**Background**

We hire out bending cells, run them in our customers' plants and pay for every repair ourselves. Two people now lift oily steel blanks of up to 100 kg from a stack, feed them to the press brake and carry them along with the bend. We need a press brake tending robot: a jointed arm on a floor track, with a vacuum frame that holds the blank.

**Goals**

- Carry 210 kg, gripper included, at a reach of 2.7 m from the first axis to the wrist's centre.
- Slew through a full circle, and turn blanks over.
- Hold an oily 100 kg blank of 1.6 x 0.8 m or more, upright and at 5 m/s², with a safety of two. If half the vacuum fails, the blank must not fall.
- Travel 3 m along the presses in 3 s.
- Return to a position within 0.5 mm.
- After a full-speed run into the slewing end stop, need only cheap spares.
- Let two fitters change any motor within one shift.
- Works cost of €95,000 at most, without the control cabinet.

**Constraints**

- 100 robots a year.
- The track lies in a pit 5.6 m long, 1.5 m wide and 350 mm deep. Carriage and arm apart, nothing may stand more than 150 mm above the floor, because blanks swing over it.
- The truck that sets the arm down lifts 1,250 kg.
- Press shop with oil mist and scale, 5 to 45 °C; 400 V three-phase, 6 bar air.
- Our other grippers must fit the tool face: eleven M10 threads and a 10 H7 dowel hole, 30° apart on a 125 mm circle, round a 63 H7 centring bore.
- The maker is a machine and welding shop that buys its castings. Its largest milling machine travels about 1.3 by 0.8 m, and it can't grind gear teeth.

---

**What the load asks of the joints**

The blank will lie about 0.2 m off the tool face. I take the centre of the full 210 kg at 0.3 m, so that awkward grippers are covered.

To follow a bend and turn blanks over anywhere in its reach, the arm needs six axes on its carriage. Its links are these: 350 mm out to the shoulder, an 1,150 mm link arm and a 1,200 mm forearm. The tool face lies 240 mm beyond the wrist's centre.

With link masses still estimated, the arm stretched out level asks of A2 (210 × 2.89 + 85 × 2.35 + 160 × 1.3 + 180 × 0.5) × 9.81 = 10.8 kN m. A 5.5 kW motor gives 30 N m × 235 × 0.85 = 6.0 kN m. A larger drive would hold the arm up with heat all day, so a balancer takes part of the load.

To take 6.6 kN m, a counterweight half a metre behind the shoulder would have to weigh 6,600 / (9.81 × 0.5) = 1,350 kg, more than the truck lifts. I use an oil cylinder with two nitrogen accumulators instead. The bore is 60 and the rod 40, which leaves 1,571 mm². At 218 bar that pulls 34 kN on a lever of 194 mm, or 6.6 kN m. The motor keeps 4.2 of its 6.0 kN m. In hot air and fast motion I estimate peaks near 300 bar, or 321 deep in the end buffer, under a 330 bar rupture disc. That is only 3% clear: if the disc's tolerance is wider, larger accumulators must follow. If the disc opens, A2 bears all 10.8 kN m, which asks 10,800 / 235 = 46 N m of its brake. One that matches the motor's own 30 N m would be 16 short and let the arm sink. I take 60 N m, which leaves 14 to stop an arm that is already sinking. All four main motors get this brake, or a spare with a weaker one could end up on A2.

A3 has the least to spare: (210 × 1.74 + 85 × 1.2 + 160 × 0.15) × 9.81 = 4.8 kN m, against 4.9 from its reducer. That settles two things. The forearm is cast in aluminium, since iron of the same walls weighs 2.7 times as much. And the A4 and A5 motors sit behind the elbow. On the wrist's rear face, 0.97 m further forward, their 22 kg would add 0.21 kN m, more than A3 has left.

A4 and A5 need 210 × 0.54 × 9.81 = 1.1 kN m, a little more with the wrist's own end, and have 1.24 and 1.22. A6 has 0.78, enough for the load 0.3 m off its axis (0.62). But a full load can't be 0.3 m out and 0.3 m off the axis at once, since that would ask 1.27 of A4 and A5. A1 turns up to 210 × 3.24² + 85 × 2.7² + 160 × 1.65² + 180 × 0.85² = 3,400 kg m², and its motor's rotor adds some 560; the 12.2 kN m peak brings that to 123°/s in 0.7 s. Every reducer carries its joint on its own main bearings.

**Gears and the slewing stop**

The A1 motor stands beside its axis and drives a hollow reducer through 24 and 108 teeth, which leaves the middle free for cables. The mesh has 0.20 mm of backlash, but it lies ahead of the 44:1 reducer. At the wrist it shows as 0.20 / 135 / 44 × 2,700 = 0.09 mm.

Two long shafts run through the forearm to the wrist. They are 35 x 2 tubes, which should whirl near 6,300 rpm and run at 4,600. The A6 motor sits on the wrist itself, inside the forearm. Spur gears at motor speed are hobbed and hardened here, then sent out to have their flanks ground. Mitre gears are lapped in pairs.

A fixed slewing stop would leave only about ±156°, because lug and pin take up room. A pin that trails 29° each way gives ±185°. With the load's centre near the tool face, a full-speed hit brings about 8 kJ, motor included. On each side of the lug a 46 x 4.5 steel tube should fold by 8 kJ / 170 kN = 47 mm. With the load 0.3 m out the hit brings about 9.1 kJ, which asks 54 of the tube's 70 mm of free wall and is near its limit. The lug with its tubes is then renewed.

**A bed that no machine here can mill**

At 1.5 m/s a 40 mm ball screw 4 m long is out: with a 40 mm lead it needs 2,250 rpm and whirls near 300. A module 4 rack and a 25-tooth pinion have no such limit. The motor gives 30 × 10 × 0.85 / 0.05 = 5.1 kN, or 2.8 m/s² on 1,850 kg.

Each side of the bed is two 120 x 200 x 6 hollow sections side by side, so that the rail stands over two webs. The bed is 5 m long, and the carriage is too wide for the mill as well. Hired machining and its transport would eat into the price. I weld both, level the bed in its pit, and mould 4 mm seats of steel-filled epoxy against ground masters. These take up the welding distortion. The carriage's seats for blocks and robot are moulded in one setting.

At 100 a year, sand castings with two cores at most suit base, column, link arm, forearm, wrist body and swing housing. Iron walls are 14 to 15 mm in column and link arm, and the forearm has 12. The link arm's joint faces are milled in one set-up across the table's diagonal. The bed is mostly sawn section, and boxes, hood and rail covers are folded sheet.

**Holding oily sheet**

Eighteen 80 mm treaded cups hold 190 N each along the sheet, 3.4 kN in all. An upright blank asks 100 × (9.81 + 5) × 2 = 2.96 kN. Two ejectors feed alternate rows of cups. One circuit alone holds 1.7 kN, against a weight of 0.98. Each cup has a valve that shuts if it leaks.

**Cables across the pit**

An energy chain of R180 tops out about 100 mm above the floor, where R250 would reach 240. One cable with all six arm motors' cores would be some 30 mm thick and bend on 180 / 30 = 6 diameters, where continuous-flex cable wants 10. So each motor has its own, 16 mm at most, which has 11 even on the nominal radius. Separators and shelves keep the leads apart. The harness then rises through an 80 mm tube in A1 and runs in a conduit to the forearm.

**Assembly and service**

The bed is welded, levelled and given its seats. Rails and carriage follow, then base and column, the A2 reducer and link arm, the forearm and the balancer. The rear of the wrist is built on a bench and screwed on with its motor, and the swing housing and tool flange follow. Long shafts and rear motors go in from behind. Zeroing cartridges on A1 to A5 and marks on A6 restore the zero after a repair.

Motors come in two sizes, which keeps the spares few. Six of the seven unscrew from outside. For the A6 motor the wrist has to come off, which is the price of a slim forearm.

**Check against the brief**

- Payload 210 kg: not shown yet. For a centre up to 0.3 m out on the tool's axis, A3 is only 2% clear and A5 under 10%, on estimated masses. The link masses need weighing, A3 needs a larger reducer if they come out higher, and the tilting loads on the reducers' bearings are still to be checked.
- Reach: 350 + 1,150 cos 5° + 1,201 = 2,696 mm, which meets 2.7 m as rounded.
- Full circle: met, 370°. Turning blanks over: met, by half a turn of A4.
- Blank held with a safety of two: met, 2.3, if the control keeps to 5 m/s². Half the vacuum lost: met for a blank at rest; at 5 m/s² only 1.71 / 1.48 = 1.15 is left, which is to be tested with oily blanks. If one slips, larger cups must follow; the outer rows stand 610 mm apart, so even 110 mm cups stay on a 0.8 m blank.
- 3 m in 3 s: met, 2.9 s at most. Within 300 mm of each buffer the drive trips above 0.5 m/s. Of the 3 m, 0.28 lies there: 0.28 / 0.5 + 2.72 / 1.5 + 0.5 for speeding up and slowing down = 2.9 s. With its own rotor to speed up, the motor needs about 39 N m for 2.8 m/s², of its 75 N m peak. By its 60 N m brake alone the carriage slows at 5.5 m/s² and needs an estimated 1.5² / (2 × 5.5) + 1.5 × 0.03 = 0.25 m to stop. A 30 N m brake would need 455 mm, and zones of 500 mm at 0.25 m/s would make the trip 4.8 s. At 0.5 m/s a buffer gets a ninth of the energy of a full-speed hit, for which the end plates are sized.
- 0.5 mm: to be tested. The rack has up to 0.24 mm of backlash, and no axis has an encoder on its output. If it misses, the worst axes need one.
- Stop hit: to be tested by a drop test, since the tube has little length left with the load 0.3 m out. If it folds solid, a longer one must follow. The wrist is to be checked too, because the load then gets a jolt of 4 to 5 g. At 5 g, A5 can get 210 × 49 × 0.54 = 5.6 kN m, against a rated 1.25; unless its reducer is cleared for that shock, the stop must be softer. With the arm drawn in and a 100 kg blank 2 m out, 170 kN × 0.3 m on some 1,400 kg m² makes it 7.4 g. The blank then drags at the cups with 7.3 kN, against the 3.4 they hold, so the cell needs a locked fence that can catch it. This need is missed as yet. With the arm stretched out, A1 and the track together can throw the blank at 2.15 × 3.14 + 1.5 = 8.2 m/s. A2, A3 and A5 at full speed can add up to 2.01 × 2.79 + 1.95 × 1.64 + 3.00 × 0.44 = 10.1 m/s at right angles to that. Together this makes 13 m/s at most, or 8.5 kJ, and the fence's posts, panels and height have to be worked out for that.
- Motor change in a shift: to be tested; A6 is the hard one. If it takes longer, the forearm needs an opening for that motor.
- Pit: met, 5.07 x 1.33 m, and about 100 mm above the floor.
- Arm under 1,250 kg: estimated at 1,070, to be weighed. The base has fork slots.
- Supply, climate: 400 V and 6 bar are met, as motors and ejectors are rated for them. Sealing and heat are to be tested.
- Tool face: met, with eleven M10 threads and a 10 H7 hole, 30° apart on 125 mm, round a 63 H7 bore.
- Cost: not costed, so €95,000 isn't shown until parts and hours are priced. Moulded seats, sand castings, sawn sections and two motor sizes serve it.

Three more weak spots remain. The column keeps heavy places that no riser feeds, so some shrinkage may stay in their middles. Chills in the mould cool them, and the first column is sawn up before another goes into an arm, since a crack could drop it. The main motors' cables bear about 24 A in the full chain, against 22 needed, so their heating at 45 °C has to be worked out. And with this gripper's hose, A4 and A6 are kept to half a turn each way, singly or in sum.

**Slipping blanks**

The model that follows has the 80 mm cups and no fence. The cups' test, the fence, the sawn column and the other sums and tests still open hold up its release.

design.py (build123d, millimetres) builds the pieces and their assembly, and ends with product, the parts list, where each made piece names the folder of its shop programs. Part 1 of 6:

FILE: design.py
"""Press brake tending robot: a six-axis arm of 210 kg and 2.7 m on a floor track, with a vacuum frame for sheet blanks."""
import math
from bisect import bisect
from collections import defaultdict, namedtuple
from functools import cache
from itertools import accumulate

from build123d import *


# ======================================================================== How sizes are written down

X, Y, Z = Vector(1, 0, 0), Vector(0, 1, 0), Vector(0, 0, 1)
# A turned shape along z from start. Steps are (diameter, up to z) or, threaded, (diameter, up to z, pitch); a bore of 0 is solid.
Round = namedtuple("Round", "start outside inside", defaults=((),))
# A machined hole: its mouth, the way out of the metal, its depth, and how deep its mouth is chamfered.
Cut = namedtuple("Cut", "kind at out d depth pitch sink", defaults=(0, 0))
# A sheet with a flat base on z = 0. Each wall is the side it rises from (degrees) and its legs, (bend angle, flat length).
# In a closed one the walls lap at the corners, which are welded shut.
Folded = namedtuple("Folded", "length width t radius walls closed", defaults=(False,))
# A zeroing cartridge: its seat, the way out of the metal, and how far it reaches toward the next link.
Gauge = namedtuple("Gauge", "at out reach")
# thinned: what each tooth lacks at the pitch circle; both gears' together are a mesh's backlash. Gears at motor speed have their flanks ground after hardening, to ISO 1328 grade 6.
Teeth = namedtuple("Teeth", "module count start end thinned", defaults=[0.05])
Key = namedtuple("Key", "width height length sunk")
Motor = namedtuple("Motor", "side length flange spigot circle screw shaft reach key bearing")
Reducer = namedtuple("Reducer", "flange body spigot carrier pilot front back length crank input bore tail")
COARSE = {3: 0.5, 4: 0.7, 5: 0.8, 6: 1, 8: 1.25, 10: 1.5, 12: 1.75, 16: 2, 20: 2.5, 24: 3}
CLEAR = {3: 3.4, 4: 4.5, 5: 5.5, 6: 6.6, 8: 9, 10: 11, 12: 13.5, 16: 17.5, 20: 22, 24: 25}
SINK = {8: 4.5}  # for ISO 10642 heads
LEAD_IN, SPIGOT_PLAY, DRAFT, WELD_GAP = 0.5, 0.15, 1.5, 0.2
TIGHT, SNUG, SLIP = 0.04, 0.011, 0.04  # a shrink fit between ground faces, a tight bearing seat (m5, M6) and a slip fit
LIGHT, SLIDING = 0.006, 0.011  # a light bearing seat (k5), and one on which a ring or a hub slides (g6, H7)
FACE_GROOVE = {1.5: (2, 1.2), 2.5: (3, 2)}  # an O-ring's cord: width and depth of its groove in a joint face
SHORT_GAUGE, LONG_GAUGE, GAUGE_GAP, ZERO_MARK = 10, 64, 3, (2, 1)  # the mark's width and depth


def drilled(spots, out, d, depth, sink=0):
    return [Cut("drill", Vector(p), out, d, depth, sink=sink) for p in spots]


def tapped(spots, out, d, depth, pitch=None):
    return [Cut("tap", Vector(p), out, d, depth, pitch or COARSE[d]) for p in spots]


def reamed(spots, out, d, depth):
    return [Cut("ream", Vector(p), out, d, depth, sink=LEAD_IN) for p in spots]


def seats(spots, out, d, depth):
    """Bores that fit, with a lead-in and a flat floor."""
    return [Cut("seat", Vector(p), out, d, depth, sink=LEAD_IN) for p in spots]


def pockets(spots, out, d, depth):
    return [Cut("pocket", Vector(p), out, d, depth) for p in spots]


def spot_faces(floors, out, d, height):
    return [Cut("spot", Vector(p) + out * height, out, d, height) for p in floors]


def oil_port(at, out, depth, d=8):
    """For a DIN 906 taper plug, which needs no spot face."""
    return tapped([at], out, 10, 12, 1) + drilled([at], out, d, depth)


def plug_seat(at, out, depth, threaded=12):
    """For a DIN 908 magnetic plug."""
    return spot_faces([at], out, 22, 12) + tapped([at], out, 12, threaded, 1.5) + drilled([at], out, 8, depth)


def gauge_seat(gauge):
    return tapped([gauge.at], gauge.out, 8, 13, 1) + drilled([gauge.at], gauge.out, 7, gauge.reach + 1) * (gauge.reach > SHORT_GAUGE)


def gauge_notch(gauge, frame=Pos()):
    """The cone that the cartridge's pin drops into; frame is its link as the next one sees it in the zeroing pose."""
    under = Plane(frame * Plane(gauge.at - gauge.out * (gauge.reach + GAUGE_GAP), z_dir=gauge.out).location)
    return drilled([under.origin], under.z_dir, 6, 0.5)


def polar(radius, angle):
    return radius * math.cos(math.radians(angle)), radius * math.sin(math.radians(angle))


def spaced(count, first=0):
    return tuple(first + 360 * k / count for k in range(count))


def pitched(count, pitch, middle=0):
    return tuple(middle + pitch * (k - (count - 1) / 2) for k in range(count))


def around(plane, radius, angles, height=0):
    return [plane.from_local_coords((*polar(radius, a), height)) for a in angles]


def mirrored(x, y):
    return [(x, y), (-x, y), (-x, -y), (x, -y)]


def tip(teeth):
    return teeth.module * (teeth.count + 2)


# ======================================================================== Axes

DECK_TOP = 370
SHOULDER_OUT, SHOULDER_UP, LINK_LENGTH, FOREARM_LENGTH, FOREARM_DROP, FLANGE_OUT = 350, 675, 1150, 1200, 41, 240
POSE = {"A1": -109, "A2": -105, "A3": 105, "A4": 0, "A5": 90, "A6": -19}
ZEROING = {"A1": 90, "A2": -90, "A3": 10}  # with A4 to A6 at 0, each cartridge stands over its notch and the marks of A6 line up
LIMITS = {"A1": (-185, 185), "A2": (-140, -5), "A3": (-120, 155), "A4": (-350, 350), "A5": (-125, 125), "A6": (-350, 350)}

# ======================================================================== Motors and reducers

KEY_4, KEY_5, KEY_6, KEY_10, KEY_12 = Key(4, 4, 18, 2.5), Key(5, 5, 14, 3), Key(6, 6, 20, 3.5), Key(10, 8, 45, 5), Key(12, 8, 36, 5)  # DIN 6885 A
HUB_KEY = KEY_6._replace(length=14)
MAIN_MOTOR = Motor(side=190, length=270, flange=18, spigot=180, circle=215, screw=12, shaft=32, reach=58, key=KEY_10, bearing=(35, 72, 17))
WRIST_MOTOR = Motor(side=122, length=226, flange=12, spigot=110, circle=145, screw=8, shaft=20, reach=23, key=HUB_KEY, bearing=(25, 52, 15))
MOTOR_SPIGOT_HEIGHT, MOTOR_SOCKETS = 4, [(-14, 26), (15, 22)]
MOTOR_TYPES = {
    MAIN_MOTOR: ("Main motor", "AC servomotor 400 V 5.5 kW, 30 N m at standstill, 75 N m peak, with 24 V brake that holds 60 N m, resolver and oil-tight shaft", 26),
    WRIST_MOTOR: ("Wrist motor", "AC servomotor 400 V 3 kW, 9.5 N m at standstill, 25 N m peak, with 24 V brake, resolver and oil-tight shaft", 11),
}
# Radii of flange, body, spigot and carrier; the carrier's face is z = 0, the flange runs from front to back, the input ends at tail.
A1_REDUCER = Reducer(flange=245, body=208, spigot=200, carrier=182, pilot=200, front=42, back=122, length=134, crank=122, input=130, bore=100, tail=159)
A2_REDUCER = Reducer(flange=215, body=188, spigot=180, carrier=165, pilot=160, front=70, back=105, length=117, crank=92, input=50, bore=0, tail=141)
A3_REDUCER = Reducer(flange=162, body=138, spigot=134, carrier=122, pilot=120, front=48, back=78, length=98, crank=72, input=50, bore=0, tail=277)
WRIST_REDUCER = Reducer(flange=120, body=98, spigot=96, carrier=88, pilot=84, front=32, back=72, length=80, crank=54, input=40, bore=28, tail=105)
A6_REDUCER = Reducer(flange=105, body=86, spigot=82, carrier=75, pilot=50, front=22, back=49, length=69, crank=44, input=12, bore=0, tail=96)
PILOT_HEIGHT, A3_INPUT_NECK = 4, (40, 148, 208)  # the input is thinner where the A4 shaft and its coupling pass it
# Screw rings: radius, angles, thread.
A1_CASE, A1_CARRIER = (229, spaced(20), 16), (150, spaced(18, 10), 16)
A2_CASE, A2_CARRIER = (200, spaced(24, 7.5), 12), (120, spaced(16, 11.25), 16)
A3_CASE, A3_CARRIER = (150, spaced(16, 11.25), 12), (95, spaced(12, 15), 16)
WRIST_CASE = (109, tuple(a for middle in (42, 138, 222, 318) for a in pitched(4, 12, middle)), 10)
A4_CARRIER, A5_CARRIER = (78, spaced(16, 11.25), 8), (52, tuple(a for middle in spaced(3) for a in pitched(4, 17, middle)), 8)
A6_CASE, A6_CARRIER = (95, spaced(12, 15), 8), (45, spaced(9), 8)
# Where two or three close dowels share a joint, they are spring pins, which give by what the holes of its two pieces differ.
A2_DOWELS = ROOT_SCREWS = spaced(2)
A5_DOWELS, A6_DOWELS = (52, spaced(3, 60), 10), (62, spaced(3, 15), 10)  # they take the peak torque
RATIOS = {"track": 10, "A1": 44, "A2": 235, "A3": 241, "A4": 59, "A5": 59, "A6": 101}  # of the bought units alone
REDUCER_TYPES = {
    "A1 reducer": (A1_REDUCER, "hollow cycloidal reducer, 4900 N m, 44:1", A1_CASE, A1_CARRIER),
    "A2 reducer": (A2_REDUCER, "cycloidal reducer, 7000 N m, 235:1", A2_CASE, A2_CARRIER, None, MAIN_MOTOR),
    "A3 reducer": (A3_REDUCER, "cycloidal reducer, 4900 N m, 241:1", A3_CASE, A3_CARRIER, None, MAIN_MOTOR),
    "Wrist reducer": (WRIST_REDUCER, "hollow cycloidal reducer, 1250 N m, 59:1", (WRIST_CASE[0], WRIST_CASE[1] + ROOT_SCREWS, 10), A4_CARRIER, A5_CARRIER),
    "A6 reducer": (A6_REDUCER, "cycloidal reducer, 780 N m, 101:1", A6_CASE, A6_CARRIER),
}
# At the joint: the motor's torque through all its gearing at 85%, or what the reducer bears if that is less.
# Stretched out with the full load, A2 is asked 11 kN m, of which the balancer takes 6.6.
RATINGS = {
    "track": dict(rated=5100, peak=12000, speed=1500), "A1": dict(rated=4900, peak=12200, speed=123), "A2": dict(rated=5990, peak=14900, speed=115),
    "A3": dict(rated=4900, peak=12200, speed=112), "A4": dict(rated=1240, peak=3100, speed=179),
    "A5": {"rated": 1220, "peak": 3100, "speed": 172, "with": "A4"},
    "A6": {"rated": 780, "peak": 1950, "speed": 219, "with": "A4"},  # its motor turns with A5 as well
}
# Where the carriers' faces lie, each in the frame of the link that holds the case.
A1_PLANE = Plane((0, 0, 228), X, Z)
A2_PLANE = Plane((SHOULDER_OUT, -115, SHOULDER_UP), Z, Y)
A3_PLANE = Plane((0, -178, 0), Z, Y)
A4_PLANE = Plane((-238, 0, 0), Y, -X)
A5_PLANE = Plane((0, 60, 0), X, Y)
A6_PLANE = Plane((214, 0, 0), Y, -X)


def ring_spots(plane, ring, height=0):
    return around(plane, ring[0], ring[1], height)


def motor_seat(plane, motor, depth):
    """The spigot's recess and four threads of an IEC 60072 flange."""
    return seats([plane.origin], plane.z_dir, motor.spigot, MOTOR_SPIGOT_HEIGHT + 1) + tapped(around(plane, motor.circle / 2, spaced(4, 45)), plane.z_dir, motor.screw, depth)


# ======================================================================== Track and carriage

TRACK_LENGTH, TRACK_MIDDLE = 5000, -170
SLEEPER = (200, 1320, 12)
SLEEPER_Y, SLEEPER_X = -100, pitched(6, 950, TRACK_MIDDLE)
# Each side of the bed is two hollow sections, welded along their seam, so that the rail stands on a double web
BEAM, RAIL_Y = (120, 200, 6, 12), 380  # width, height, wall, corner
BEAM_Y, OUTER_BEAM_Y = RAIL_Y - BEAM[0] / 2, RAIL_Y + BEAM[0] / 2
TIE, TIE_LENGTH = (100, 100, 5, 10), 2 * BEAM_Y - BEAM[0]
TIE_X, TIE_UP, TIE_CUTS = pitched(5, 950, TRACK_MIDDLE), 82, drilled([(0, 0, -TIE[1] / 2)], -Z, 6, 7)  # with a vent
ANCHORS, LEVELLING_Y = mirrored(60, 180), (-215, 215)
BEAM_TOP = SLEEPER[2] + BEAM[1]
RAIL_LENGTH, RAIL_SEAT, RAIL = 4940, (70, 16), (45, 38)
RAIL_X = pitched(47, 105)
# The bed is too long for the mill. Once it is welded and levelled, the seats of rails and rack are moulded on it in steel-filled epoxy,
# against ground masters that are aligned to 0.03. This chocking takes up the weldment's bow, and gives each a shoulder
CHOCKING, CHOCKING_SHOULDER = 4, 5
RAIL_FOOT = BEAM_TOP + RAIL_SEAT[1] + CHOCKING
RAIL_SEAT_CUTS = tapped([(x, 0, RAIL_SEAT[1]) for x in RAIL_X], Z, 12, RAIL_SEAT[1] + 4)
BLOCK, BLOCK_BODY, BLOCK_HOLES, BLOCK_X = (170, 86, 60), 128, mirrored(40, 30), 520  # size 45 long slimline block
COVER_LENGTH, COVER_WEB_Y, COVER_HEIGHT = 1660, 304, 116
RAIL_COVER = Folded(COVER_LENGTH, 40, 3, 3, {90: [(90, COVER_HEIGHT - 12), (-90, 120)]})
COVER_X, COVER_SCREW_X, COVER_SCREW_Y = pitched(3, COVER_LENGTH + 2), pitched(5, 380), 282
COVER_FOOT_Y = COVER_WEB_Y - RAIL_COVER.width / 2 - RAIL_COVER.radius
RAIL_COVER_CUTS = drilled([(x, COVER_SCREW_Y - COVER_FOOT_Y, RAIL_COVER.t) for x in COVER_SCREW_X], Z, 7, RAIL_COVER.t)
BEAM_CUTS = tapped([(x + dx, COVER_SCREW_Y - BEAM_Y, BEAM[1] / 2) for x in COVER_X for dx in COVER_SCREW_X], Z, 6, BEAM[2] + 3)
END_PLATE, END_NOTCH = (1010, 323, 25), (580, 105)  # a crash at full speed, 40 kN on each buffer, bends its ears with 170 MPa
TRACK_BUFFER, TRACK_BUFFER_AT = (60, 100), (462, 305)
END_PLATE_CUTS = tapped([(s * TRACK_BUFFER_AT[0], TRACK_BUFFER_AT[1] - SLEEPER[2], 0) for s in (1, -1)], -Z, 12, END_PLATE[2] + 4)
END_PLATE_CUTS += drilled([(s * y, 40, 0) for y in (BEAM_Y, OUTER_BEAM_Y) for s in (1, -1)], -Z, 14, END_PLATE[2])  # they vent the beams
TRACK_PINION = Teeth(4, 25, 0, 44, 0.12)
TRACK_PINION_BLANK = Round(0, [(tip(TRACK_PINION), 44)], [(40, 44)])
LEDGE, RACK, RACK_FOOT, RACK_TEETH = (35, 25), 39, 165, 304
RACK_PITCH = math.pi * TRACK_PINION.module
RACK_LENGTH, RACK_BACK, RACK_SCREW_X = RACK_TEETH * RACK_PITCH, TIE_LENGTH / 2 - 7, pitched(30, 125)
LEDGE_Y, RACK_SCREW_Y = (TIE_LENGTH - LEDGE[0]) / 2, RACK_BACK - 14
LEDGE_CUTS = tapped([(x, RACK_SCREW_Y - LEDGE_Y, LEDGE[1]) for x in RACK_SCREW_X], Z, 8, LEDGE[1] + 3)
# The gearbox has 0.75 of play each way on its screws, by which the pinion's mesh is set.
DRIVE_AT = (-685, RACK_BACK - RACK + TRACK_PINION.module * (1 - TRACK_PINION.count / 2))
GEARBOX_D, GEARBOX_FLANGE, GEARBOX_CIRCLE, GEARBOX_UP, GEARBOX_DOWN = 140, 250, 112, 70, 160
# Deck, cheeks and shoes are one stress-relieved weldment, also too long for the mill. The four seats of the runner blocks and the four of the
# robot's foot are moulded on it in one setting, between two ground masters: each four lie in a plane within 0.05
DECK, DECK_MIDDLE, CHEEK = (1480, 964, 30), -110, (40, 65)
CHEEK_Y, CHEEK_FOOT = (DECK[1] - CHEEK[0]) / 2, DECK_TOP - DECK[2] - CHEEK[1]
TRACK_TRAVEL = [TRACK_MIDDLE - DECK_MIDDLE + s * (TRACK_LENGTH / 2 - TRACK_BUFFER[1] - DECK[0] / 2) for s in (1, -1)]  # to each buffer
# The shoes are welded to their cheek before it goes under the deck, where no torch would reach their upper seams.
# Unbroken fillets of 12 above and below, which the slimline block and its screws leave room for, and of 8 at the ends.
SHOE = (200, 130, 25)
SHOE_Y = CHEEK_Y - (CHEEK[0] + SHOE[1]) / 2
SHOE_HOLES = [(x, y + RAIL_Y - SHOE_Y, 12) for x, y in BLOCK_HOLES]
SHOE_CUTS = drilled(SHOE_HOLES, Z, CLEAR[10], 12.5) + spot_faces(SHOE_HOLES, Z, 18, SHOE[2] - SHOE_HOLES[0][2])
CHAIN, CHAIN_ROOM, CHAIN_Y, CHAIN_PITCH = (160, 60), (136, 44), -640, 97
CHAIN_DIVIDER, CHAIN_PLAY, CHAIN_CLAMP = (16, 2), 3, 20  # length and wall of separators and shelves; a lead's play under its shelf; the strain relief's length
CHAIN_END_X, CHAIN_LINKS, CHAIN_RUN, CHAIN_BEND = 440, 25, 10, 6  # the fixed end; links in all and in the tray; joints in the bend
CHAIN_HEAD_X = CHAIN_END_X + (2 * CHAIN_RUN + CHAIN_BEND - 1 - CHAIN_LINKS) * CHAIN_PITCH
TRAY = Folded(2080, 216, 2, 2, {90: [(90, 60)], 270: [(90, 60)]})
TRAY_SCREW_Y = (-92, 92)
TRAY_CUTS = drilled([(x - SLEEPER_X[-2], y, TRAY.t) for x in SLEEPER_X[-3:] for y in TRAY_SCREW_Y], Z, CLEAR[8], 2)
BED_EARTH, EARTH_BOLT = (-70, -514), 26  # the bed's own earth bolt, on a bare spot beside the feed connector, and its height
SLEEPER_CUTS = (
    tapped([(0, CHAIN_Y - SLEEPER_Y + y, SLEEPER[2]) for y in TRAY_SCREW_Y] + [(BED_EARTH[0], BED_EARTH[1] - SLEEPER_Y, SLEEPER[2])], Z, 8, 15)
    + tapped([(0, y - SLEEPER_Y, SLEEPER[2]) for y in LEVELLING_Y], Z, 16, 17)
)
CHAIN_FLOOR, CHAIN_SHELF = SLEEPER[2] + TRAY.t, DECK_TOP - 2
CHAIN_PIN_UP = CHAIN_FLOOR + CHAIN[1] / 2 + CHAIN_PITCH / math.tan(math.pi / 2 / CHAIN_BEND) - CHAIN_SHELF
CHAIN_FLOAT, CHAIN_LINK_BEND = 15, 33  # the tow pins rise in slots of the head as the links roll through the bend; degrees that a link allows
BRACKET, BRACKET_X = Folded(190, 270, 5, 6, {90: [(90, 84)], 270: [(90, 84)]}), 405
BRACKET_TAPER = [(-40, 96), (96, 30), (96, 96)]
BRACKET_HALF = BRACKET.width / 2 + BRACKET.radius + BRACKET.t
BRACKET_Y, BRACKET_SCREW_Z = -DECK[1] / 2 - BRACKET_HALF, 305
CHAIN_SCREWS, CHAIN_FIXED_SCREWS = [(x, y) for x in (-115, -55) for y in (-100, 100)], [(SLEEPER_X[-3] - CHAIN_END_X, y) for y in TRAY_SCREW_Y]
CHAIN_FOOT_BACK, CHAIN_HEAD_BACK = CHAIN_FIXED_SCREWS[0][0] - 20, -130
BRACKET_HOLES = drilled([(x, -BRACKET_HALF, CHAIN_SHELF - BRACKET_SCREW_Z) for x in (-20, 70)], -Y, CLEAR[10], 5)
BRACKET_CUTS = drilled([(CHAIN_HEAD_X + x - BRACKET_X, BRACKET_Y - CHAIN_Y - y, 0) for x, y in CHAIN_SCREWS], -Z, CLEAR[8], BRACKET.t)
CHEEK_CUTS = tapped([(BRACKET_X + c.at.X - DECK_MIDDLE, -CHEEK[0] / 2, BRACKET_SCREW_Z - CHEEK_FOOT) for c in BRACKET_HOLES], -Y, 10, 18)
# A switch under the near cheek finds the track's zero at the edge of a cam, 300 before each buffer. Over a cam, more than 0.5 m/s trips the drive.
# From 1.5 m/s, 1850 kg stop in 220 by the motor and in 250 by its brake alone, 30 ms of delay included
SWITCH, SWITCH_AHEAD, SWITCH_SCREW_X, SWITCH_SUNK = (70, 36, 26), 300, (-26, 26), 15
# The cams stand so high that the beam between them lies well outside the switch's field.
SWITCH_CAM, CAM_SCREW_X, CAM_SETTING = (360, 30, 30), (-100, 100), 25  # its slots let the trip point be set so far each way
CAM_X = [BRACKET_X + at + s * (SWITCH_CAM[0] / 2 - SWITCH_AHEAD) for at, s in zip(TRACK_TRAVEL, (1, -1))]
OUTER_BEAM_CUTS = tapped([(x + dx - TRACK_MIDDLE, OUTER_BEAM_Y - CHEEK_Y, BEAM[1] / 2) for x in CAM_X for dx in CAM_SCREW_X], Z, 8, BEAM[2] + 3)
CHEEK_CUTS += tapped([(BRACKET_X + x - DECK_MIDDLE, 0, 0) for x in SWITCH_SCREW_X], -Z, 5, 12)
HOOD = Folded(330, 500, 2, 2, {0: [(90, 165)], 90: [(90, 194)], 180: [(90, 194)], 270: [(90, 165)]})
HOOD_AT = (DECK_MIDDLE - DECK[0] / 2 + HOOD.length / 2 + 2, -DECK[1] / 2 + HOOD.width / 2 + 2, DECK_TOP + 170)
HOOD_CUTS = drilled([(x, HOOD.width / 2 + 4, 185) for x in (-130, 130)], Y, 7, 2) + drilled([(-HOOD.length / 2 - 4, y, 185) for y in (-200, 200)], -X, 7, 2)
HOOD_WAYS = drilled([(HOOD.length / 2 + 4, 150, 130)], X, 30, 2)
PUMP_AT, PUMP_SCREWS = (-685, -230), [(-70, 0), (70, 0)]
GREASE_WAY, BRUSH_OUT, BRUSH_ANGLE = (-790, -20), 95, 45
BRUSH_AT = Vector(DRIVE_AT) - Vector(polar(BRUSH_OUT, BRUSH_ANGLE))
FOOT_BOLTS, FOOT_PINS = mirrored(372, 285) + mirrored(290, 372), [(335, 335), (-335, -335)]
DECK_CUTS = (
    tapped([(-y, x, DECK[2]) for x, y in FOOT_BOLTS], Z, 24, 36)
    + reamed([(-y, x, DECK[2]) for x, y in FOOT_PINS], Z, 16, DECK[2] + 1)
    + drilled([(DECK_MIDDLE + x + dx, y + dy, DECK[2]) for x, y in mirrored(BLOCK_X, RAIL_Y) for dx, dy in BLOCK_HOLES], Z, 20, DECK[2])  # the way to the blocks' screws
    + tapped(around(Plane((*DRIVE_AT, DECK[2])), GEARBOX_CIRCLE, spaced(4)), Z, 12, 34)
    + tapped([(PUMP_AT[0] + x, PUMP_AT[1] + y, DECK[2]) for x, y in PUMP_SCREWS], Z, 8, 16)
    + drilled([(*GREASE_WAY, DECK[2])], Z, 20, DECK[2]) + tapped([BRUSH_AT], -Z, 10, 16)
    + [Cut("tap", Vector(HOOD_AT[0] + c.at.X - 2 * c.out.X, HOOD_AT[1] - c.at.Y + 2 * c.out.Y, DECK[2] - 15), Vector(c.out.X, -c.out.Y, 0), 6, 13, 1) for c in HOOD_CUTS]
)

# ======================================================================== Base (x is its front)

FOOT, FOOT_CORNER, FOOT_THICK, FOOT_RELIEF, FOOT_PAD = 830, 105, 30, 12, 190
# Height, reach of the curved front and back, half length of the flat sides, half width, corner radius.
BASE_LEVELS = [(28, 362, 217, 410, 30), (168, 254, 111, 404, 30), (188, 230, 92, 392, 30), (200, 190, 70, 300, 30)]
BASE_ROOM = [(-30, 350, 206, 398, 16), (28, 345, 202, 396, 16), (166, 238, 98, 390, 16), (176, 222, 86, 380, 16)]
BASE_NECK, BASE_CEILING = 200, 178
FORK_SLOT, FORK_SLOT_AT = (160, 68, 22), (290, 127)
TOWER, TOWER_BACK, TOWER_TOP, TOWER_CHANNEL = (190, 400), -370, 304, 338
TOWER_WINDOW = (270, 110, 140)  # width, height, middle
BOX_PLANE = Plane((TOWER_BACK, 0, 28), -Y, (-math.cos(math.radians(DRAFT)), 0, math.sin(math.radians(DRAFT))))
BOX_MIDDLE, BOX_DEPTH = 158, 120
BOX_PILLARS = [(x, y) for x in (-145, -22, 22, 145) for y in (-122, 104)]
GASKET = (6, 3)  # width and thickness, in a gap of 2
CONNECTOR_BOX = Folded(392, 282, 2, 2, {side: [(90, BOX_DEPTH - 4)] for side in (90, 270, 0, 180)}, closed=True)
BOX_MULLION, BOX_EARTH = (20, CONNECTOR_BOX.width + 2 * CONNECTOR_BOX.radius, 2), (-80, 60)  # under the seam of the lids; the casting's earth bolt
BOX_LID, LID_MIDDLE = (199, 290, 2), 100
BOX_SOCKETS = {"Power socket": (-120, 40, 60), "Signal socket": (-135, -60, 26), "Air coupling": (-65, -60, 20), "Earth terminal": (-48, -10, 12)}
TOWER_SCREWS = [(x, s * y) for x, y in ((-345, 105), (-308, 176)) for s in (1, -1)]
TOWER_COVER, TOWER_PINS = (152, TOWER[1] + 6, 12), [(-350, 60), (-350, -60)]  # pinned, since it bears the notch of A1
# At full speed, stretched out and with the full load, A1 has 6.6 kJ and its motor 1.3 more. A crush tube takes that by folding 47 at 170 kN,
# after a first peak of 210 kN, and the lug is renewed with it. The peak asks 255 MPa of the lug's head, 550 of the pin and 63 kN of a screw.
STOP_RADIUS, STOP_LUG = 305, (270, 41, 20)  # the lug's radius, half arc and thickness
STOP_HEAD = (249, 320, 50)  # in one piece with the lug: from, to, and its square section
STOP_LUG_HEELS = 170.5  # both inner corners are cut off flat, for the vise
STOP_LUG_SCREWS = pitched(5, 360 / len(A1_CASE[1]))
STOP_LUG_CUTS = drilled(around(Plane.XY, A1_CASE[0], STOP_LUG_SCREWS, (STOP_HEAD[2] + STOP_LUG[2]) / 2), Z, CLEAR[16], STOP_LUG[2])
CRUSH_TUBE, CRUSH_TUBE_OUT = Round(0, [(46, 78)], [(37, 70), (0, 78)]), 295
CRUSH_TUBE_CUTS = drilled([(0, 0, CRUSH_TUBE.outside[0][1])], Z, 4, 10)  # a vent
STOP_PIN = Round(-90, [(40, -0.6), (31, 0.5), (24, TOWER_COVER[2])])  # it bears in the cover's slot and in a groove of the base
STOP_PIN_CUTS = tapped([(0, 0, STOP_PIN.outside[-1][1])], Z, 10, 16)
STOP_TRAVEL, STOP_SHOE = 29, (32, 4.5)  # degrees each way; the shoe's width and half its arc
STOP_GROOVE = (42, 211, 232)  # width, floor and rim
BASE_CUTS = (
    seats([A1_PLANE.origin], Z, A1_REDUCER.pilot, 5) + seats([(0, 0, 223)], Z, 110, 12)
    + drilled(ring_spots(A1_PLANE, A1_CARRIER), Z, CLEAR[16], 54) + spot_faces(around(Plane.XY, *A1_CARRIER[:2], BASE_CEILING), -Z, 26, 4)
    + spot_faces([(x, y, FOOT_THICK - 2) for x, y in FOOT_BOLTS], Z, 46, 4) + drilled([(x, y, 0) for x, y in FOOT_BOLTS], -Z, CLEAR[24], FOOT_THICK)
    + reamed([(x, y, 0) for x, y in FOOT_PINS], -Z, 16, FOOT_THICK + 2) + tapped([(x, y, TOWER_TOP) for x, y in TOWER_SCREWS], Z, 10, 22)
    + reamed([(x, y, TOWER_TOP) for x, y in TOWER_PINS], Z, 10, 10)
)
A1_DRAIN = oil_port((BASE_NECK + 1.5, 0, 212), X, 106, 9) + drilled([(95, 0, 223)], Z, 8, 11)
BASE_JIG_CUTS = A1_DRAIN + tapped([BOX_PLANE.from_local_coords((x, y + BOX_MIDDLE)) for x, y in BOX_PILLARS], BOX_PLANE.z_dir, 8, 23)
BASE_JIG_CUTS += tapped([BOX_PLANE.from_local_coords((BOX_EARTH[0], BOX_EARTH[1] + BOX_MIDDLE))], BOX_PLANE.z_dir, 8, 14)
BASE_CLAMPING = drilled([(x, y, FOOT_THICK) for x, y in mirrored(395, 190) + mirrored(395, 60)], Z, CLEAR[6], 22)

# ======================================================================== Rotating column

RING_FOOT, RING_RADIUS = 350, 245
RING_PROFILE = [(0, RING_FOOT), (RING_RADIUS, RING_FOOT), (RING_RADIUS, 402), (150, 456), (0, 462)]
GEAR_CHAMBER = [(0, 310), (196, 310), (196, 395), (160, 418), (0, 418)]
COLUMN_WALL, COLUMN_FLOOR, SHOULDER_FACE, SHOULDER_WALL = 15, 446, -10, 28
TAIL_ROOM, SHOULDER_CEILING = (-445, 55), 878  # where the core ends along the tail, and in the shoulder
SHOULDER_SWEEP = [(0, 6), (247, 6), (248, 42), (272, 42), (279, 260), (0, 260)]
# Height; back and front; right and left; fullness on the left and on the right.
SHOULDER_ROWS = [
    (366, -225, 232, -200, 230, (2, 2), 0), (403, -236, 322, -170, 250, (2.1, 2), 0), (440, -232, 388, -120, 255, (2.3, 2), 0),
    (475, -215, 445, -65, 256, (2.5, 2.3), 0), (520, -180, 512, -40, 254, (2.7, 3), 0), (600, -105, 565, -35, 243, (2.8, 3), 0),
    (675, -30, 578, -35, 227, (2.8, 3), 0), (740, 38, 568, -35, 209, (2.8, 3), 0), (800, 115, 541, -35, 186, (2.8, 3), 0),
    (850, 185, 496, -34, 156, (2.8, 3), 0), (885, 255, 439, -28, 112, (2.8, 3), 0), (903, 325, 375, -14, 40, (2.6, 3), 0),
]
# Along x; bottom and top; left and right.
TAIL_ROWS = [
    (-520, 575, 640, -50, 110, 3, 0), (-500, 548, 664, -80, 145, 3.5, 0), (-450, 518, 680, -115, 162, 4, 0), (-360, 460, 672, -152, 168, 5, 0),
    (-250, 396, 670, -168, 168, 5, 0), (-100, 388, 694, -172, 166, 5, 0), (30, 400, 730, -160, 125, 5, 0), (140, 440, 795, -110, 50, 4, 0),
]
A1_PINION, CENTRE_GEAR = Teeth(2.5, 24, 0, 30, 0.15), Teeth(2.5, 108, 0, 26)  # the backlash takes up the play of the motor's and the reducer's spigots
A1_MOTOR_PLANE = Plane((-A1_PINION.module * (A1_PINION.count + CENTRE_GEAR.count) / 2, 0, 450), X, Z)
A2_MOTOR_PLANE = Plane((SHOULDER_OUT, 32, SHOULDER_UP), -Z, Y)
MOTOR_PAD, SHOULDER_RELIEF, SHOULDER_CORE, TUBE_CORE = 127, 340, 62, 82
WELL = [(A1_MOTOR_PLANE.origin.X, 0, 147), (20, 20, 75)]
COLUMN_POCKET = [(60, 0, 35), (118, 0, 35)]  # thins the corner under the shoulder
RECESS, SIDE_WINDOW = (345, 688, 162), [(-370, 590, 22), (-245, 505, 25), (-150, 595, 25)]
BALANCER_PIVOT, BALANCER_Y, BALANCER_CRANK, PIVOT_BOSS = (-450, 606), -255, 200, (62, -222, -105)
PIVOT_PAD = [(BALANCER_PIVOT[0] + x, 666 + z, 4) for x, z in mirrored(22, 10)]
SIDE_BOSS, SIDE_BOSS_EARS, SIDE_BOSS_FACE = (-350, 474, 38), [(-385, 484, 15), (-339, 440, 15)], 128  # under the tail, on the right; it ends before the resolver box
BUFFER, A2_BUFFER_RADIUS, A2_BUFFER_Y = (46, 32), 243, -70
A2_LUGS = {-3: -1, 142: 1}  # angle of the buffer's seat, and the way it faces
RDC_PLANE, RDC_PAD = Plane(Vector(-403, 0, 417) + Vector(polar(50, 90 - DRAFT)), polar(1, -90 - DRAFT), polar(1, 180 - DRAFT)), [(-385, 455, 18), (-340, 470, 18), (-385, 505, 18)]
RDC_BOX, RDC_DEPTH = Folded(194, 124, 1.5, 1.5, {side: [(90, 56.5)] for side in (90, 270, 0, 180)}, closed=True), 60
RDC_LID = (RDC_BOX.length + 10, RDC_BOX.width + 10)
RDC_SCREWS, RDC_PILLARS = [(-38, 47), (38, 47)], mirrored(86, 51)
GLAND, GLANDS = (32, -8, 26, 7), {"Data gland": (8, 6, 6, 6), "Resolver gland": (6, 6, 6), "Motor gland": (11, 6)}  # thread, both ends, the circle of its holes; their sizes
RDC_WAYS = drilled([(-RDC_BOX.length / 2 - 3, y, 34) for y in (23, -23)], -X, GLAND[0] + 0.5, 2)
BOARD, BOARD_MIDDLE, BOARD_HOLES, BOARD_LIFT = (150, 90, 1.6), -12, [(x, y) for x in pitched(3, 70) for y in (-40, 40)], 10
BOARD_SOCKETS = [(x, y) for y in (37, -37) for x in (-50, -20, 20, 50)][:7]  # supply and bus, then a resolver each
RDC_BOX_CUTS = RDC_WAYS + [c for spots, d in ((RDC_SCREWS, CLEAR[8]), (RDC_PILLARS, CLEAR[5]), ([(x, y + BOARD_MIDDLE) for x, y in BOARD_HOLES], 4.2)) for c in drilled(spots, -Z, d, 2)]
HOLDER_BORE, HOLDER_WIDTH, HOLDER_HEIGHT, HOLDER_SCREWS = 60, 36, 40, (-52, 52)
TAIL_HOLDER = Plane(Vector(-522, 0, 590) + Vector(polar(30, DRAFT - 90)), Z, polar(1, 180 + DRAFT))
CABLE_TUBE = Round(200, [(90, 416), (90.09, COLUMN_FLOOR)], [(80, COLUMN_FLOOR)])
A1_PINION_BLANK = Round(0, [(tip(A1_PINION), 30), (52, 59)], [(MAIN_MOTOR.shaft - 2 * SNUG, 59)])  # keyed, and slid on warm until it is 1 clear of the motor's face
CENTRE_GEAR_BLANK = Round(0, [(tip(CENTRE_GEAR), 26)], [(A1_REDUCER.input, 4), (A1_REDUCER.bore, 14), (200, 26)])
CENTRE_GEAR_RING = (57.5, spaced(8), 6)
CENTRE_GEAR_CUTS = drilled(ring_spots(Plane.XY, CENTRE_GEAR_RING, 14), Z, CLEAR[6], 11)


def lug_plane(centre, radius, angle, way):
    """The cast seat of a buffer that faces round a joint whose axis lies along y."""
    c, s = polar(1, angle)
    return Plane(Vector(centre) + Vector(c, 0, s) * radius, (c, 0, s), (-s * way, -math.tan(math.radians(DRAFT)), c * way))


A2_BUFFERS = [lug_plane((SHOULDER_OUT, A2_BUFFER_Y, SHOULDER_UP), A2_BUFFER_RADIUS, *lug) for lug in A2_LUGS.items()]
PIN_D, PIN_THREAD = 40, (24, 2)
PIVOT_MOUTH = (BALANCER_PIVOT[0], PIVOT_BOSS[1], BALANCER_PIVOT[1])
A1_GAUGE = Gauge(Vector(0, 270, TOWER_TOP + TOWER_COVER[2] + GAUGE_GAP + LONG_GAUGE), Vector(0, *polar(1, 90 - DRAFT)), LONG_GAUGE)
A1_NOTCH = [cut._replace(out=Z) for cut in gauge_notch(A1_GAUGE, Pos(0, 0, -TOWER_TOP) * Rot(0, 0, ZEROING["A1"]))]
STOP_COVER_CUTS = A1_NOTCH + reamed([(x, y, TOWER_COVER[2]) for x, y in TOWER_PINS], Z, 10, TOWER_COVER[2] + 1)
A2_GAUGE = Gauge(around(Plane((SHOULDER_OUT, 20, SHOULDER_UP), X, -Y), A2_BUFFER_RADIUS, [-68])[0], Y, LONG_GAUGE)
A1_FILLER = oil_port((66, 0, COLUMN_FLOOR + 0.5), Z, 30)
A2_OIL = [cut for s in (1, -1) for cut in oil_port((SHOULDER_OUT, SHOULDER_WALL + 0.5, SHOULDER_UP + s * 142), Y, 26)]  # fill and drain
COLUMN_CUTS = (
    seats([(0, 0, RING_FOOT)], -Z, 2 * A1_REDUCER.spigot, 13) + tapped(around(Plane.XY, *A1_CASE[:2], RING_FOOT), -Z, 16, 32)
    + seats([(0, 0, GEAR_CHAMBER[-1][1])], -Z, 90, 34) + pockets([(A1_MOTOR_PLANE.origin.X, 0, 450)], Z, 68, 72) + motor_seat(A1_MOTOR_PLANE, MAIN_MOTOR, 16)
    + seats([(SHOULDER_OUT, SHOULDER_FACE, SHOULDER_UP)], -Y, 2 * A2_REDUCER.spigot, 13) + tapped(ring_spots(A2_PLANE, A2_CASE, A2_REDUCER.back), -Y, 12, 22)
    + pockets([(SHOULDER_OUT, 3, SHOULDER_UP)], -Y, 70, 34) + motor_seat(A2_MOTOR_PLANE, MAIN_MOTOR, 16)
    + seats([PIVOT_MOUTH], -Y, PIN_D, 62) + tapped([Vector(PIVOT_MOUTH) + Y * 62], -Y, PIN_THREAD[0], 36, PIN_THREAD[1])
)
COLUMN_JIG_CUTS = (
    [cut for p in A2_BUFFERS for cut in drilled([p.offset(-100).origin], -p.z_dir, CLEAR[10], 78) + tapped([p.offset(-22).origin], -p.z_dir, 10, 26)]
    + gauge_seat(A1_GAUGE) + gauge_seat(A2_GAUGE) + A1_FILLER + A2_OIL
    + tapped([RDC_PLANE.from_local_coords(p) for p in RDC_SCREWS], RDC_PLANE.z_dir, 8, 16)
    + tapped([TAIL_HOLDER.from_local_coords((x, 0)) for x in HOLDER_SCREWS], TAIL_HOLDER.z_dir, 8, 14)
)

# ======================================================================== Link arm (z runs from A2 to A3)

LINK_WALL, LINK_PARTING = 14, 240
# Along the arm, half width, inner and outer face to the right of the robot's middle.
LINK_ROWS = [(s, -w, w, inner, outer, 4, LINK_PARTING) for s, w, inner, outer in [
    (-205, 205, 128, 336), (30, 204, 128, 338), (130, 193, 130, 340), (265, 173, 136, 340), (400, 153, 146, 338), (535, 137, 154, 335),
    (670, 129, 159, 331), (800, 129, 164, 324), (935, 139, 178, 313), (1070, 159, 188, 297), (1313, 163, 188, 288)]]
LOWER_HUB, UPPER_HUB = (192, 115, 150), (150, 178, 210)  # radius, joint face, floor
SCOOP = [(-270, 150), (-125, 150), (85, 360), (-270, 360)]
EAR, EAR_FACE, EAR_SLOT = [(-BALANCER_CRANK, 0, 63), (-158, 140, 16)], 326, (225, 285)
ELBOW_WINDOW = [(0, LINK_LENGTH, 120), (0, LINK_LENGTH - 95, 53)]
MARK_LUG, TOP_LUG = [(110, -110, 45), (153, -152, 20)], [(0, 1290, 32), (0, 1322, 20)]
A2_DOG, A3_DOG = (221, 240, -122, -62, 47), (215, -97, 112)
A2_DOG_PAD = (269, 12)  # at each end of the dog, to cover a buffer's whole face: its radius and arc
LOWER_PLANE, UPPER_PLANE = Plane((0, -LOWER_HUB[1], 0), Z, Y), Plane((0, -UPPER_HUB[1], LINK_LENGTH), Z, Y)
EAR_MOUTH = Vector(-BALANCER_CRANK, -EAR_FACE, 0)
LINK_CLAMPING = drilled([(156, -120, -155), (-70, -119, -196)], Y, CLEAR[6], 34) + drilled([(12, -184, 1322)], Y, CLEAR[6], 70)
HUB_RELIEF, HUB_RELIEF_DEPTH = 108, 11
LINK_CLAMPING += [cut for plane in (LOWER_PLANE, UPPER_PLANE) for cut in drilled(around(plane, 38, spaced(3, 60), -HUB_RELIEF_DEPTH), Y, CLEAR[6], 30)]
A3_GAUGE = Gauge(Vector(-5, -248, 1327), -Y, LONG_GAUGE)
A2_NOTCH = gauge_notch(A2_GAUGE, (Pos(SHOULDER_OUT, 0, SHOULDER_UP) * Rot(0, ZEROING["A2"] + 90, 0)).inverse())
A3_NOTCH = gauge_notch(A3_GAUGE, (Pos(0, 0, LINK_LENGTH) * Rot(0, ZEROING["A3"] - 90, 0)).inverse())
LINK_HOLDERS, LINK_HOLDER_SCREWS, LINK_PAD = [Plane((0, -162, 330), X, -Y), Plane((0, -188, 820), X, -Y)], (-28, 28), 18  # for the conduit
LINK_HOLDER_HEADS = [plane.from_local_coords((x, 0, -LINK_PAD)) for plane in LINK_HOLDERS for x in LINK_HOLDER_SCREWS]
A2_SCREW_CUTS = drilled(ring_spots(LOWER_PLANE, A2_CARRIER), Y, CLEAR[16], 36) + spot_faces(ring_spots(LOWER_PLANE, A2_CARRIER, -33), -Y, 25, 4)
# Six of these screws lie under the hood: four are driven through holes with flush plugs, and two through notches in its lip
HOOD_HOLE, HOOD_PLUG = 28, 10
HOOD_HOLES, HOOD_NOTCHES = (around(LOWER_PLANE, A2_CARRIER[0], [A2_CARRIER[1][k] for k in which], LOWER_HUB[1] - 339) for which in ((0, 1, -1, -2), (2, -3)))
FLUTE = (120, (280, 340), (850, 321))  # along the outer face: its radius, and where it runs out (along the arm, to the right)
LINK_CUTS = (
    pockets([p - Y * 3 for p in HOOD_HOLES], -Y, HOOD_HOLE, LINK_WALL + 7)
    + seats([LOWER_PLANE.origin], Y, A2_REDUCER.pilot, 5) + reamed(around(LOWER_PLANE, A2_CARRIER[0], A2_DOWELS), Y, 16, 20)
    + seats([UPPER_PLANE.origin], Y, A3_REDUCER.pilot, 5) + drilled(ring_spots(UPPER_PLANE, A3_CARRIER), Y, CLEAR[16], 33)
    + spot_faces(ring_spots(UPPER_PLANE, A3_CARRIER, -30), -Y, 26, 4)
    + spot_faces([A3_GAUGE.at], -Y, 22, 9) + gauge_seat(A3_GAUGE) + A2_NOTCH + spot_faces(LINK_HOLDER_HEADS, Y, 18, 7) + drilled(LINK_HOLDER_HEADS, Y, CLEAR[8], LINK_PAD + 1)
    + pockets([EAR_MOUTH], -Y, 53, 12) + seats([EAR_MOUTH + Y * 12], -Y, PIN_D, 103) + tapped([EAR_MOUTH + Y * 115], -Y, PIN_THREAD[0], 46, PIN_THREAD[1])
)

# ======================================================================== Balancer (z runs from the rear pivot to the rod's eye)

BALANCER_EYE = Round(-28, [(140, 28)], [(56, -11), (62 - TIGHT, 28)])
BALANCER_EYE_CUTS = spot_faces([(62, 0, 0)], X, 50, 9) + tapped([(62, 0, 0)], X, 24, 42, 2)
BARREL_FOOT = Round(33, [(24, 58, 2), (21, 62), (48, 71), (82, 99)], [(0, 80), (70 - 1.08 * 2, 85), (70, 99, 2)])
BREATHER_AT = Vector(-BARREL_FOOT.outside[-1][0] / 2, 0, 75.5)  # it vents the room behind the piston
BARREL_FOOT_CUTS = tapped([BREATHER_AT], -X, 5, 7) + drilled([BREATHER_AT], -X, 3, 18) + drilled([(-25, 0, BARREL_FOOT.inside[0][1])], Z, 3, 4)
# The piston's seal stays in the honed bore until A2's forward buffer is squeezed by 27 of its 32, at +4 degrees.
BARREL = Round(80, [(67, 86), (70, 102, 2), (70, 268), (70, 300, 2), (67 - 2 * SLIP, 354)], [(60, 354)])  # bore
BARREL_MOUTH = (1.2, 4)  # the cone that leads the piston seal in: wider by, and long
# The oil leaves over the barrel's end into a ring groove, and goes back along two 8 mm drillings to the posts
HEAD_SEAL_AT, HEAD_FRONT = 311, 378

CYLINDER_HEAD = Round(
    272, [(104, 292), (96, 300), (104, HEAD_FRONT), (60, 400), (54, 408)],
    [(70, 300, 2), (71, 305), (67, HEAD_SEAL_AT - 2), (71.8, HEAD_SEAL_AT + 2), (67, 355), (76, 363), (67, 365), (40.3, 367), (50, 375), (40.3, 378), (44, 403), (48, 408)],
)
GUIDE_BUSH, WIPER, PISTON_SEAL = (40, 44, 25), (40, 48, 5), (50, 60, 8)
POST_AT, POST_FOOT, ACCUMULATOR_OUT, GAUGE_OUT = 325, 46, 104, 80
CYLINDER_HEAD_CUTS = [cut for way in (X, -X) for cut in spot_faces([way * POST_FOOT + Z * POST_AT], way, 46, 7) + seats([way * POST_FOOT + Z * POST_AT], way, 20, 6)]
HEAD_OIL = [cut for s in (1, -1) for cut in oil_port((s * 40, 0, HEAD_FRONT), Z, HEAD_FRONT - POST_AT + 3)]
POST = Round(POST_FOOT - 3, [(19.8, POST_FOOT), (45, 146)], [(8, 108), (0, 146)])
POST_CUTS = (
    spot_faces([(18, 0, ACCUMULATOR_OUT)], X, 38, 5) + tapped([(18, 0, ACCUMULATOR_OUT)], X, 18, 14, 1.5)
    + spot_faces([(0, -20, GAUGE_OUT)], -Y, 22, 3) + tapped([(0, -20, GAUGE_OUT)], -Y, 12, 14, 1.5)
)
ACCUMULATOR = (135, 165, 24, 9)  # diameter, length, neck, wall
# The rod is of tempered bar, with a rounded neck behind each thread. At the rupture disc's 330 bar the piston's neck bears 130 MPa.
PISTON = Round(-521, [(59.9, -516), (PISTON_SEAL[0], -507), (59.9, -495)], [(30, -502, 1.5), (31, -495)])
PISTON_ROD = Round(PISTON.start, [PISTON.inside[0], (30, PISTON.inside[1][1]), (40, -88), (30, -81), (30, -54, 2)])
ROD_NECK, ROD_NECKS = (27, 2), [(PISTON_ROD.outside[k][1], PISTON_ROD.outside[k + 1][1]) for k in (0, 2)]  # diameter and corner radius; from and to
BALANCER_PIN = Round(-136, [(PIN_THREAD[0], -106, PIN_THREAD[1]), (21, -102), (PIN_D - SLIP, 0), (52, 12)])
BALANCER_PIN_CUTS = drilled([(x, 0, 12) for x in (-17, 17)], Z, 6, 7)  # for a pin spanner
PIVOT_SPACER = Round(0, [(48, 19)], [(PIN_D, 19)])
EYE_BEARING = (40, 62, 28, 22)  # GE 40: bore, outside, widths of inner and outer ring

# ======================================================================== Forearm (x runs from A3 to the wrist)

FOREARM_WALL, FOREARM_BACK, FOREARM_FRONT, ELBOW_FACE = 12, -198, 769, -100
# Along x; bottom and top; left and right; fullness.
FOREARM_ROWS = [
    (-215, -213, 158, -92, 90, 5, 0), (-100, -206, 165, -97, 93, 5, 0), (0, -196, 168, -99, 94, 4.5, 0), (150, -185, 150, -104, 97, 3.6, 0),
    (313, -169, 115, -113, 110, 2.8, 0), (450, -160, 88, -117, 117, 2.3, 0), (555, -159, 77, -119, 119, 2.05, 0), (680, -163, 81, -122, 122, 2.05, 0),
    (785, -164, 82, -123, 123, 2.05, 0),
]
# On the right the belly is set back under a crease, an arc that runs down from the lower buffer: its centre and radius, the depth, and the rear end.
CREASE, CREASE_DEPTH, CREASE_BACK = (850, 1500, 1707), 4, -130
A3_MOTOR_PLANE = Plane((0, 105, 0), -X, Y)
WRIST_PINION, WRIST_WHEEL = Teeth(2, 23, 3, 21), Teeth(2, 60, 0, 16)
SHAFT_OUT = WRIST_PINION.module * (WRIST_PINION.count + WRIST_WHEEL.count) / 2
REAR_MOTOR_PLANES = {axis: Plane((FOREARM_BACK, 0, s * SHAFT_OUT - FOREARM_DROP), Z, -X) for axis, s in (("A4", 1), ("A5", -1))}
ROOT_PLANE = Plane((FOREARM_FRONT, 0, -FOREARM_DROP), Y, X)
TOP_PADS = [(-170, 180), (210, 165)]  # for a valve box
A3_BUFFERS = [lug_plane((0, -124, 0), 215, *lug) for lug in ((-10, -1), (32, 1))]
ARM_HOLDER = Plane((400, 0, 114), X, Z)
# A hatch on the left side lies over the A6 motor's plugs, whose leads come in through a gland behind it
HATCH_PLANE, HATCH = Plane((508, 124, -FOREARM_DROP), X, Y), [(x, 0, 36) for x in (-30, 30)]
HATCH_COVER, HATCH_SEAL = (20, 3), (5, 2.5)  # how far each lies outside the opening, and its thickness
HATCH_SCREWS, HATCH_GLAND = mirrored(34, 49) + [(-79, 0), (79, 0)], HATCH_PLANE.origin - X * 112
HATCH_PADS = [[(HATCH_PLANE.origin.X + x, -FOREARM_DROP, r + HATCH_COVER[0] + 2) for x, _, r in HATCH], [(HATCH_GLAND.X, -FOREARM_DROP, 28)]]
HATCH_CUTS = tapped([HATCH_PLANE.from_local_coords(p) for p in HATCH_SCREWS], Y, 5, 10) + tapped([HATCH_GLAND], Y, GLAND[0], 26, 1.5)
TOOL_HOSE, HOSE_CLAMP, HOSE_CLAMP_SCREWS, HOSE_CLAMP_HEIGHT = 35, Plane((680, -127, -FOREARM_DROP), X, -Y), (-34, 34), 28
HOSE_CLAMP_CUTS = tapped([HOSE_CLAMP.from_local_coords((x, 0)) for x in HOSE_CLAMP_SCREWS], -Y, 6, 12)
FOREARM_CUTS = (
    seats([(0, ELBOW_FACE, 0)], -Y, 2 * A3_REDUCER.spigot, 21) + seats([(0, ELBOW_FACE + 21, 0)], -Y, 68, 8) + pockets([(0, ELBOW_FACE + 29, 0)], -Y, 58, 12)
    + tapped(ring_spots(A3_PLANE, A3_CASE, A3_REDUCER.back), -Y, 12, 27)
    + motor_seat(A3_MOTOR_PLANE, MAIN_MOTOR, 24)
    + [cut for plane in REAR_MOTOR_PLANES.values() for cut in motor_seat(plane, WRIST_MOTOR, 26) + pockets([plane.origin + X * 5], -X, 50, 20)]
    + tapped(ring_spots(ROOT_PLANE, WRIST_CASE), X, 10, 22) + reamed(around(ROOT_PLANE, WRIST_CASE[0], ROOT_SCREWS), X, 10, 11)
)
A3_OIL = oil_port((0, -77, 164), Z, 38) + drilled([(0, -77, -183)], -Z, 13, 18) + oil_port((0, -77, -165), -Z, 39)  # fill and drain
FOREARM_JIG_CUTS = A3_OIL + A3_NOTCH + HATCH_CUTS + HOSE_CLAMP_CUTS + [cut for plane in A3_BUFFERS for cut in tapped([plane.offset(1).origin], plane.z_dir, 10, 17)]
FOREARM_TOP_CUTS = tapped([ARM_HOLDER.from_local_coords((x, 0)) for x in HOLDER_SCREWS], Z, 8, 36) + tapped([(x, y, z) for x, z in TOP_PADS for y in (-35, 35)], Z, 8, 14)

# ======================================================================== Wrist (the origin is its centre)

# The wrist has three oil rooms with seals between them, each with a filler and a drain: the root with the A4 reducer,
# the body with the A5 reducer, and the swing housing with the A6 reducer.
ROOT_BACK, ROOT_FRONT, ROOT_FLOOR = FOREARM_FRONT - FOREARM_LENGTH, -310, -372
BEARING_6001, BEARING_6004, BEARING_6005 = (6001, 12, 28, 8, "open"), (6004, 20, 42, 12, "2RS"), (6005, 25, 47, 12, "2RS")
WHEEL_BEARING, SUPPORT_BEARING = (61911, 55, 80, 13, "open"), (61814, 70, 90, 10, "open")
PINION_SEAL, TUBE_SEAL, CROSS_SEAL, SWING_SEAL = (20, 38, 7), (25, 42, 7), (12, 24, 7), (70, 85, 8)
ROOT_SHAFTS, ROOT_SEAT, WHEEL_SEAT = [(0, SHAFT_OUT), (0, -SHAFT_OUT)], 41.98, 79.98  # N7, which stays tight in warm aluminium
WRIST_ROOT = Round(
    ROOT_BACK, [(246, -351), (241, ROOT_FRONT)],
    [(WRIST_MOTOR.spigot, ROOT_BACK + 5), (48, ROOT_FLOOR - 14), (WHEEL_SEAT, ROOT_FLOOR), (130, -319), (2 * WRIST_REDUCER.spigot, ROOT_FRONT)],
)
ROOT_SEAL = (100, 31, 2.5)  # the O-ring in the front face: its radii round the bore and round each pinion, and its cord
ROOT_OIL = [((119, 0, -358), X, 56), ((0, -119.5, -339), -Y, 18)]
WRIST_ROOT_CUTS = (
    pockets([(x, y, ROOT_FRONT) for x, y in ROOT_SHAFTS], Z, 54, ROOT_FRONT - ROOT_FLOOR) + seats([(x, y, ROOT_FLOOR) for x, y in ROOT_SHAFTS], Z, ROOT_SEAT, 12)
    + tapped(around(Plane.XY, WRIST_CASE[0], ROOT_SCREWS, ROOT_FRONT), Z, 10, 22)
    + drilled(ring_spots(Plane.XY, WRIST_CASE, ROOT_FRONT), Z, CLEAR[10], 62) + drilled(ring_spots(Plane.XY, WRIST_CASE, ROOT_BACK), -Z, CLEAR[10], 62)
    + seats([(x, y, ROOT_BACK) for x, y in ROOT_SHAFTS], -Z, ROOT_SEAT, 12) + seats([(x, y, ROOT_BACK + 12) for x, y in ROOT_SHAFTS], -Z, PINION_SEAL[1], 8)
    + pockets([(x, y, ROOT_BACK + 20) for x, y in ROOT_SHAFTS], -Z, 34, 28)
    + tapped(around(Plane.XY, WRIST_MOTOR.circle / 2, spaced(4, 45), ROOT_BACK), -Z, 8, 20) + reamed(around(Plane.XY, WRIST_CASE[0], ROOT_SCREWS, ROOT_BACK), -Z, 10, 10)
)
WRIST_ROOT_JIG_CUTS = [cut for port in ROOT_OIL for cut in plug_seat(*port, 14)]
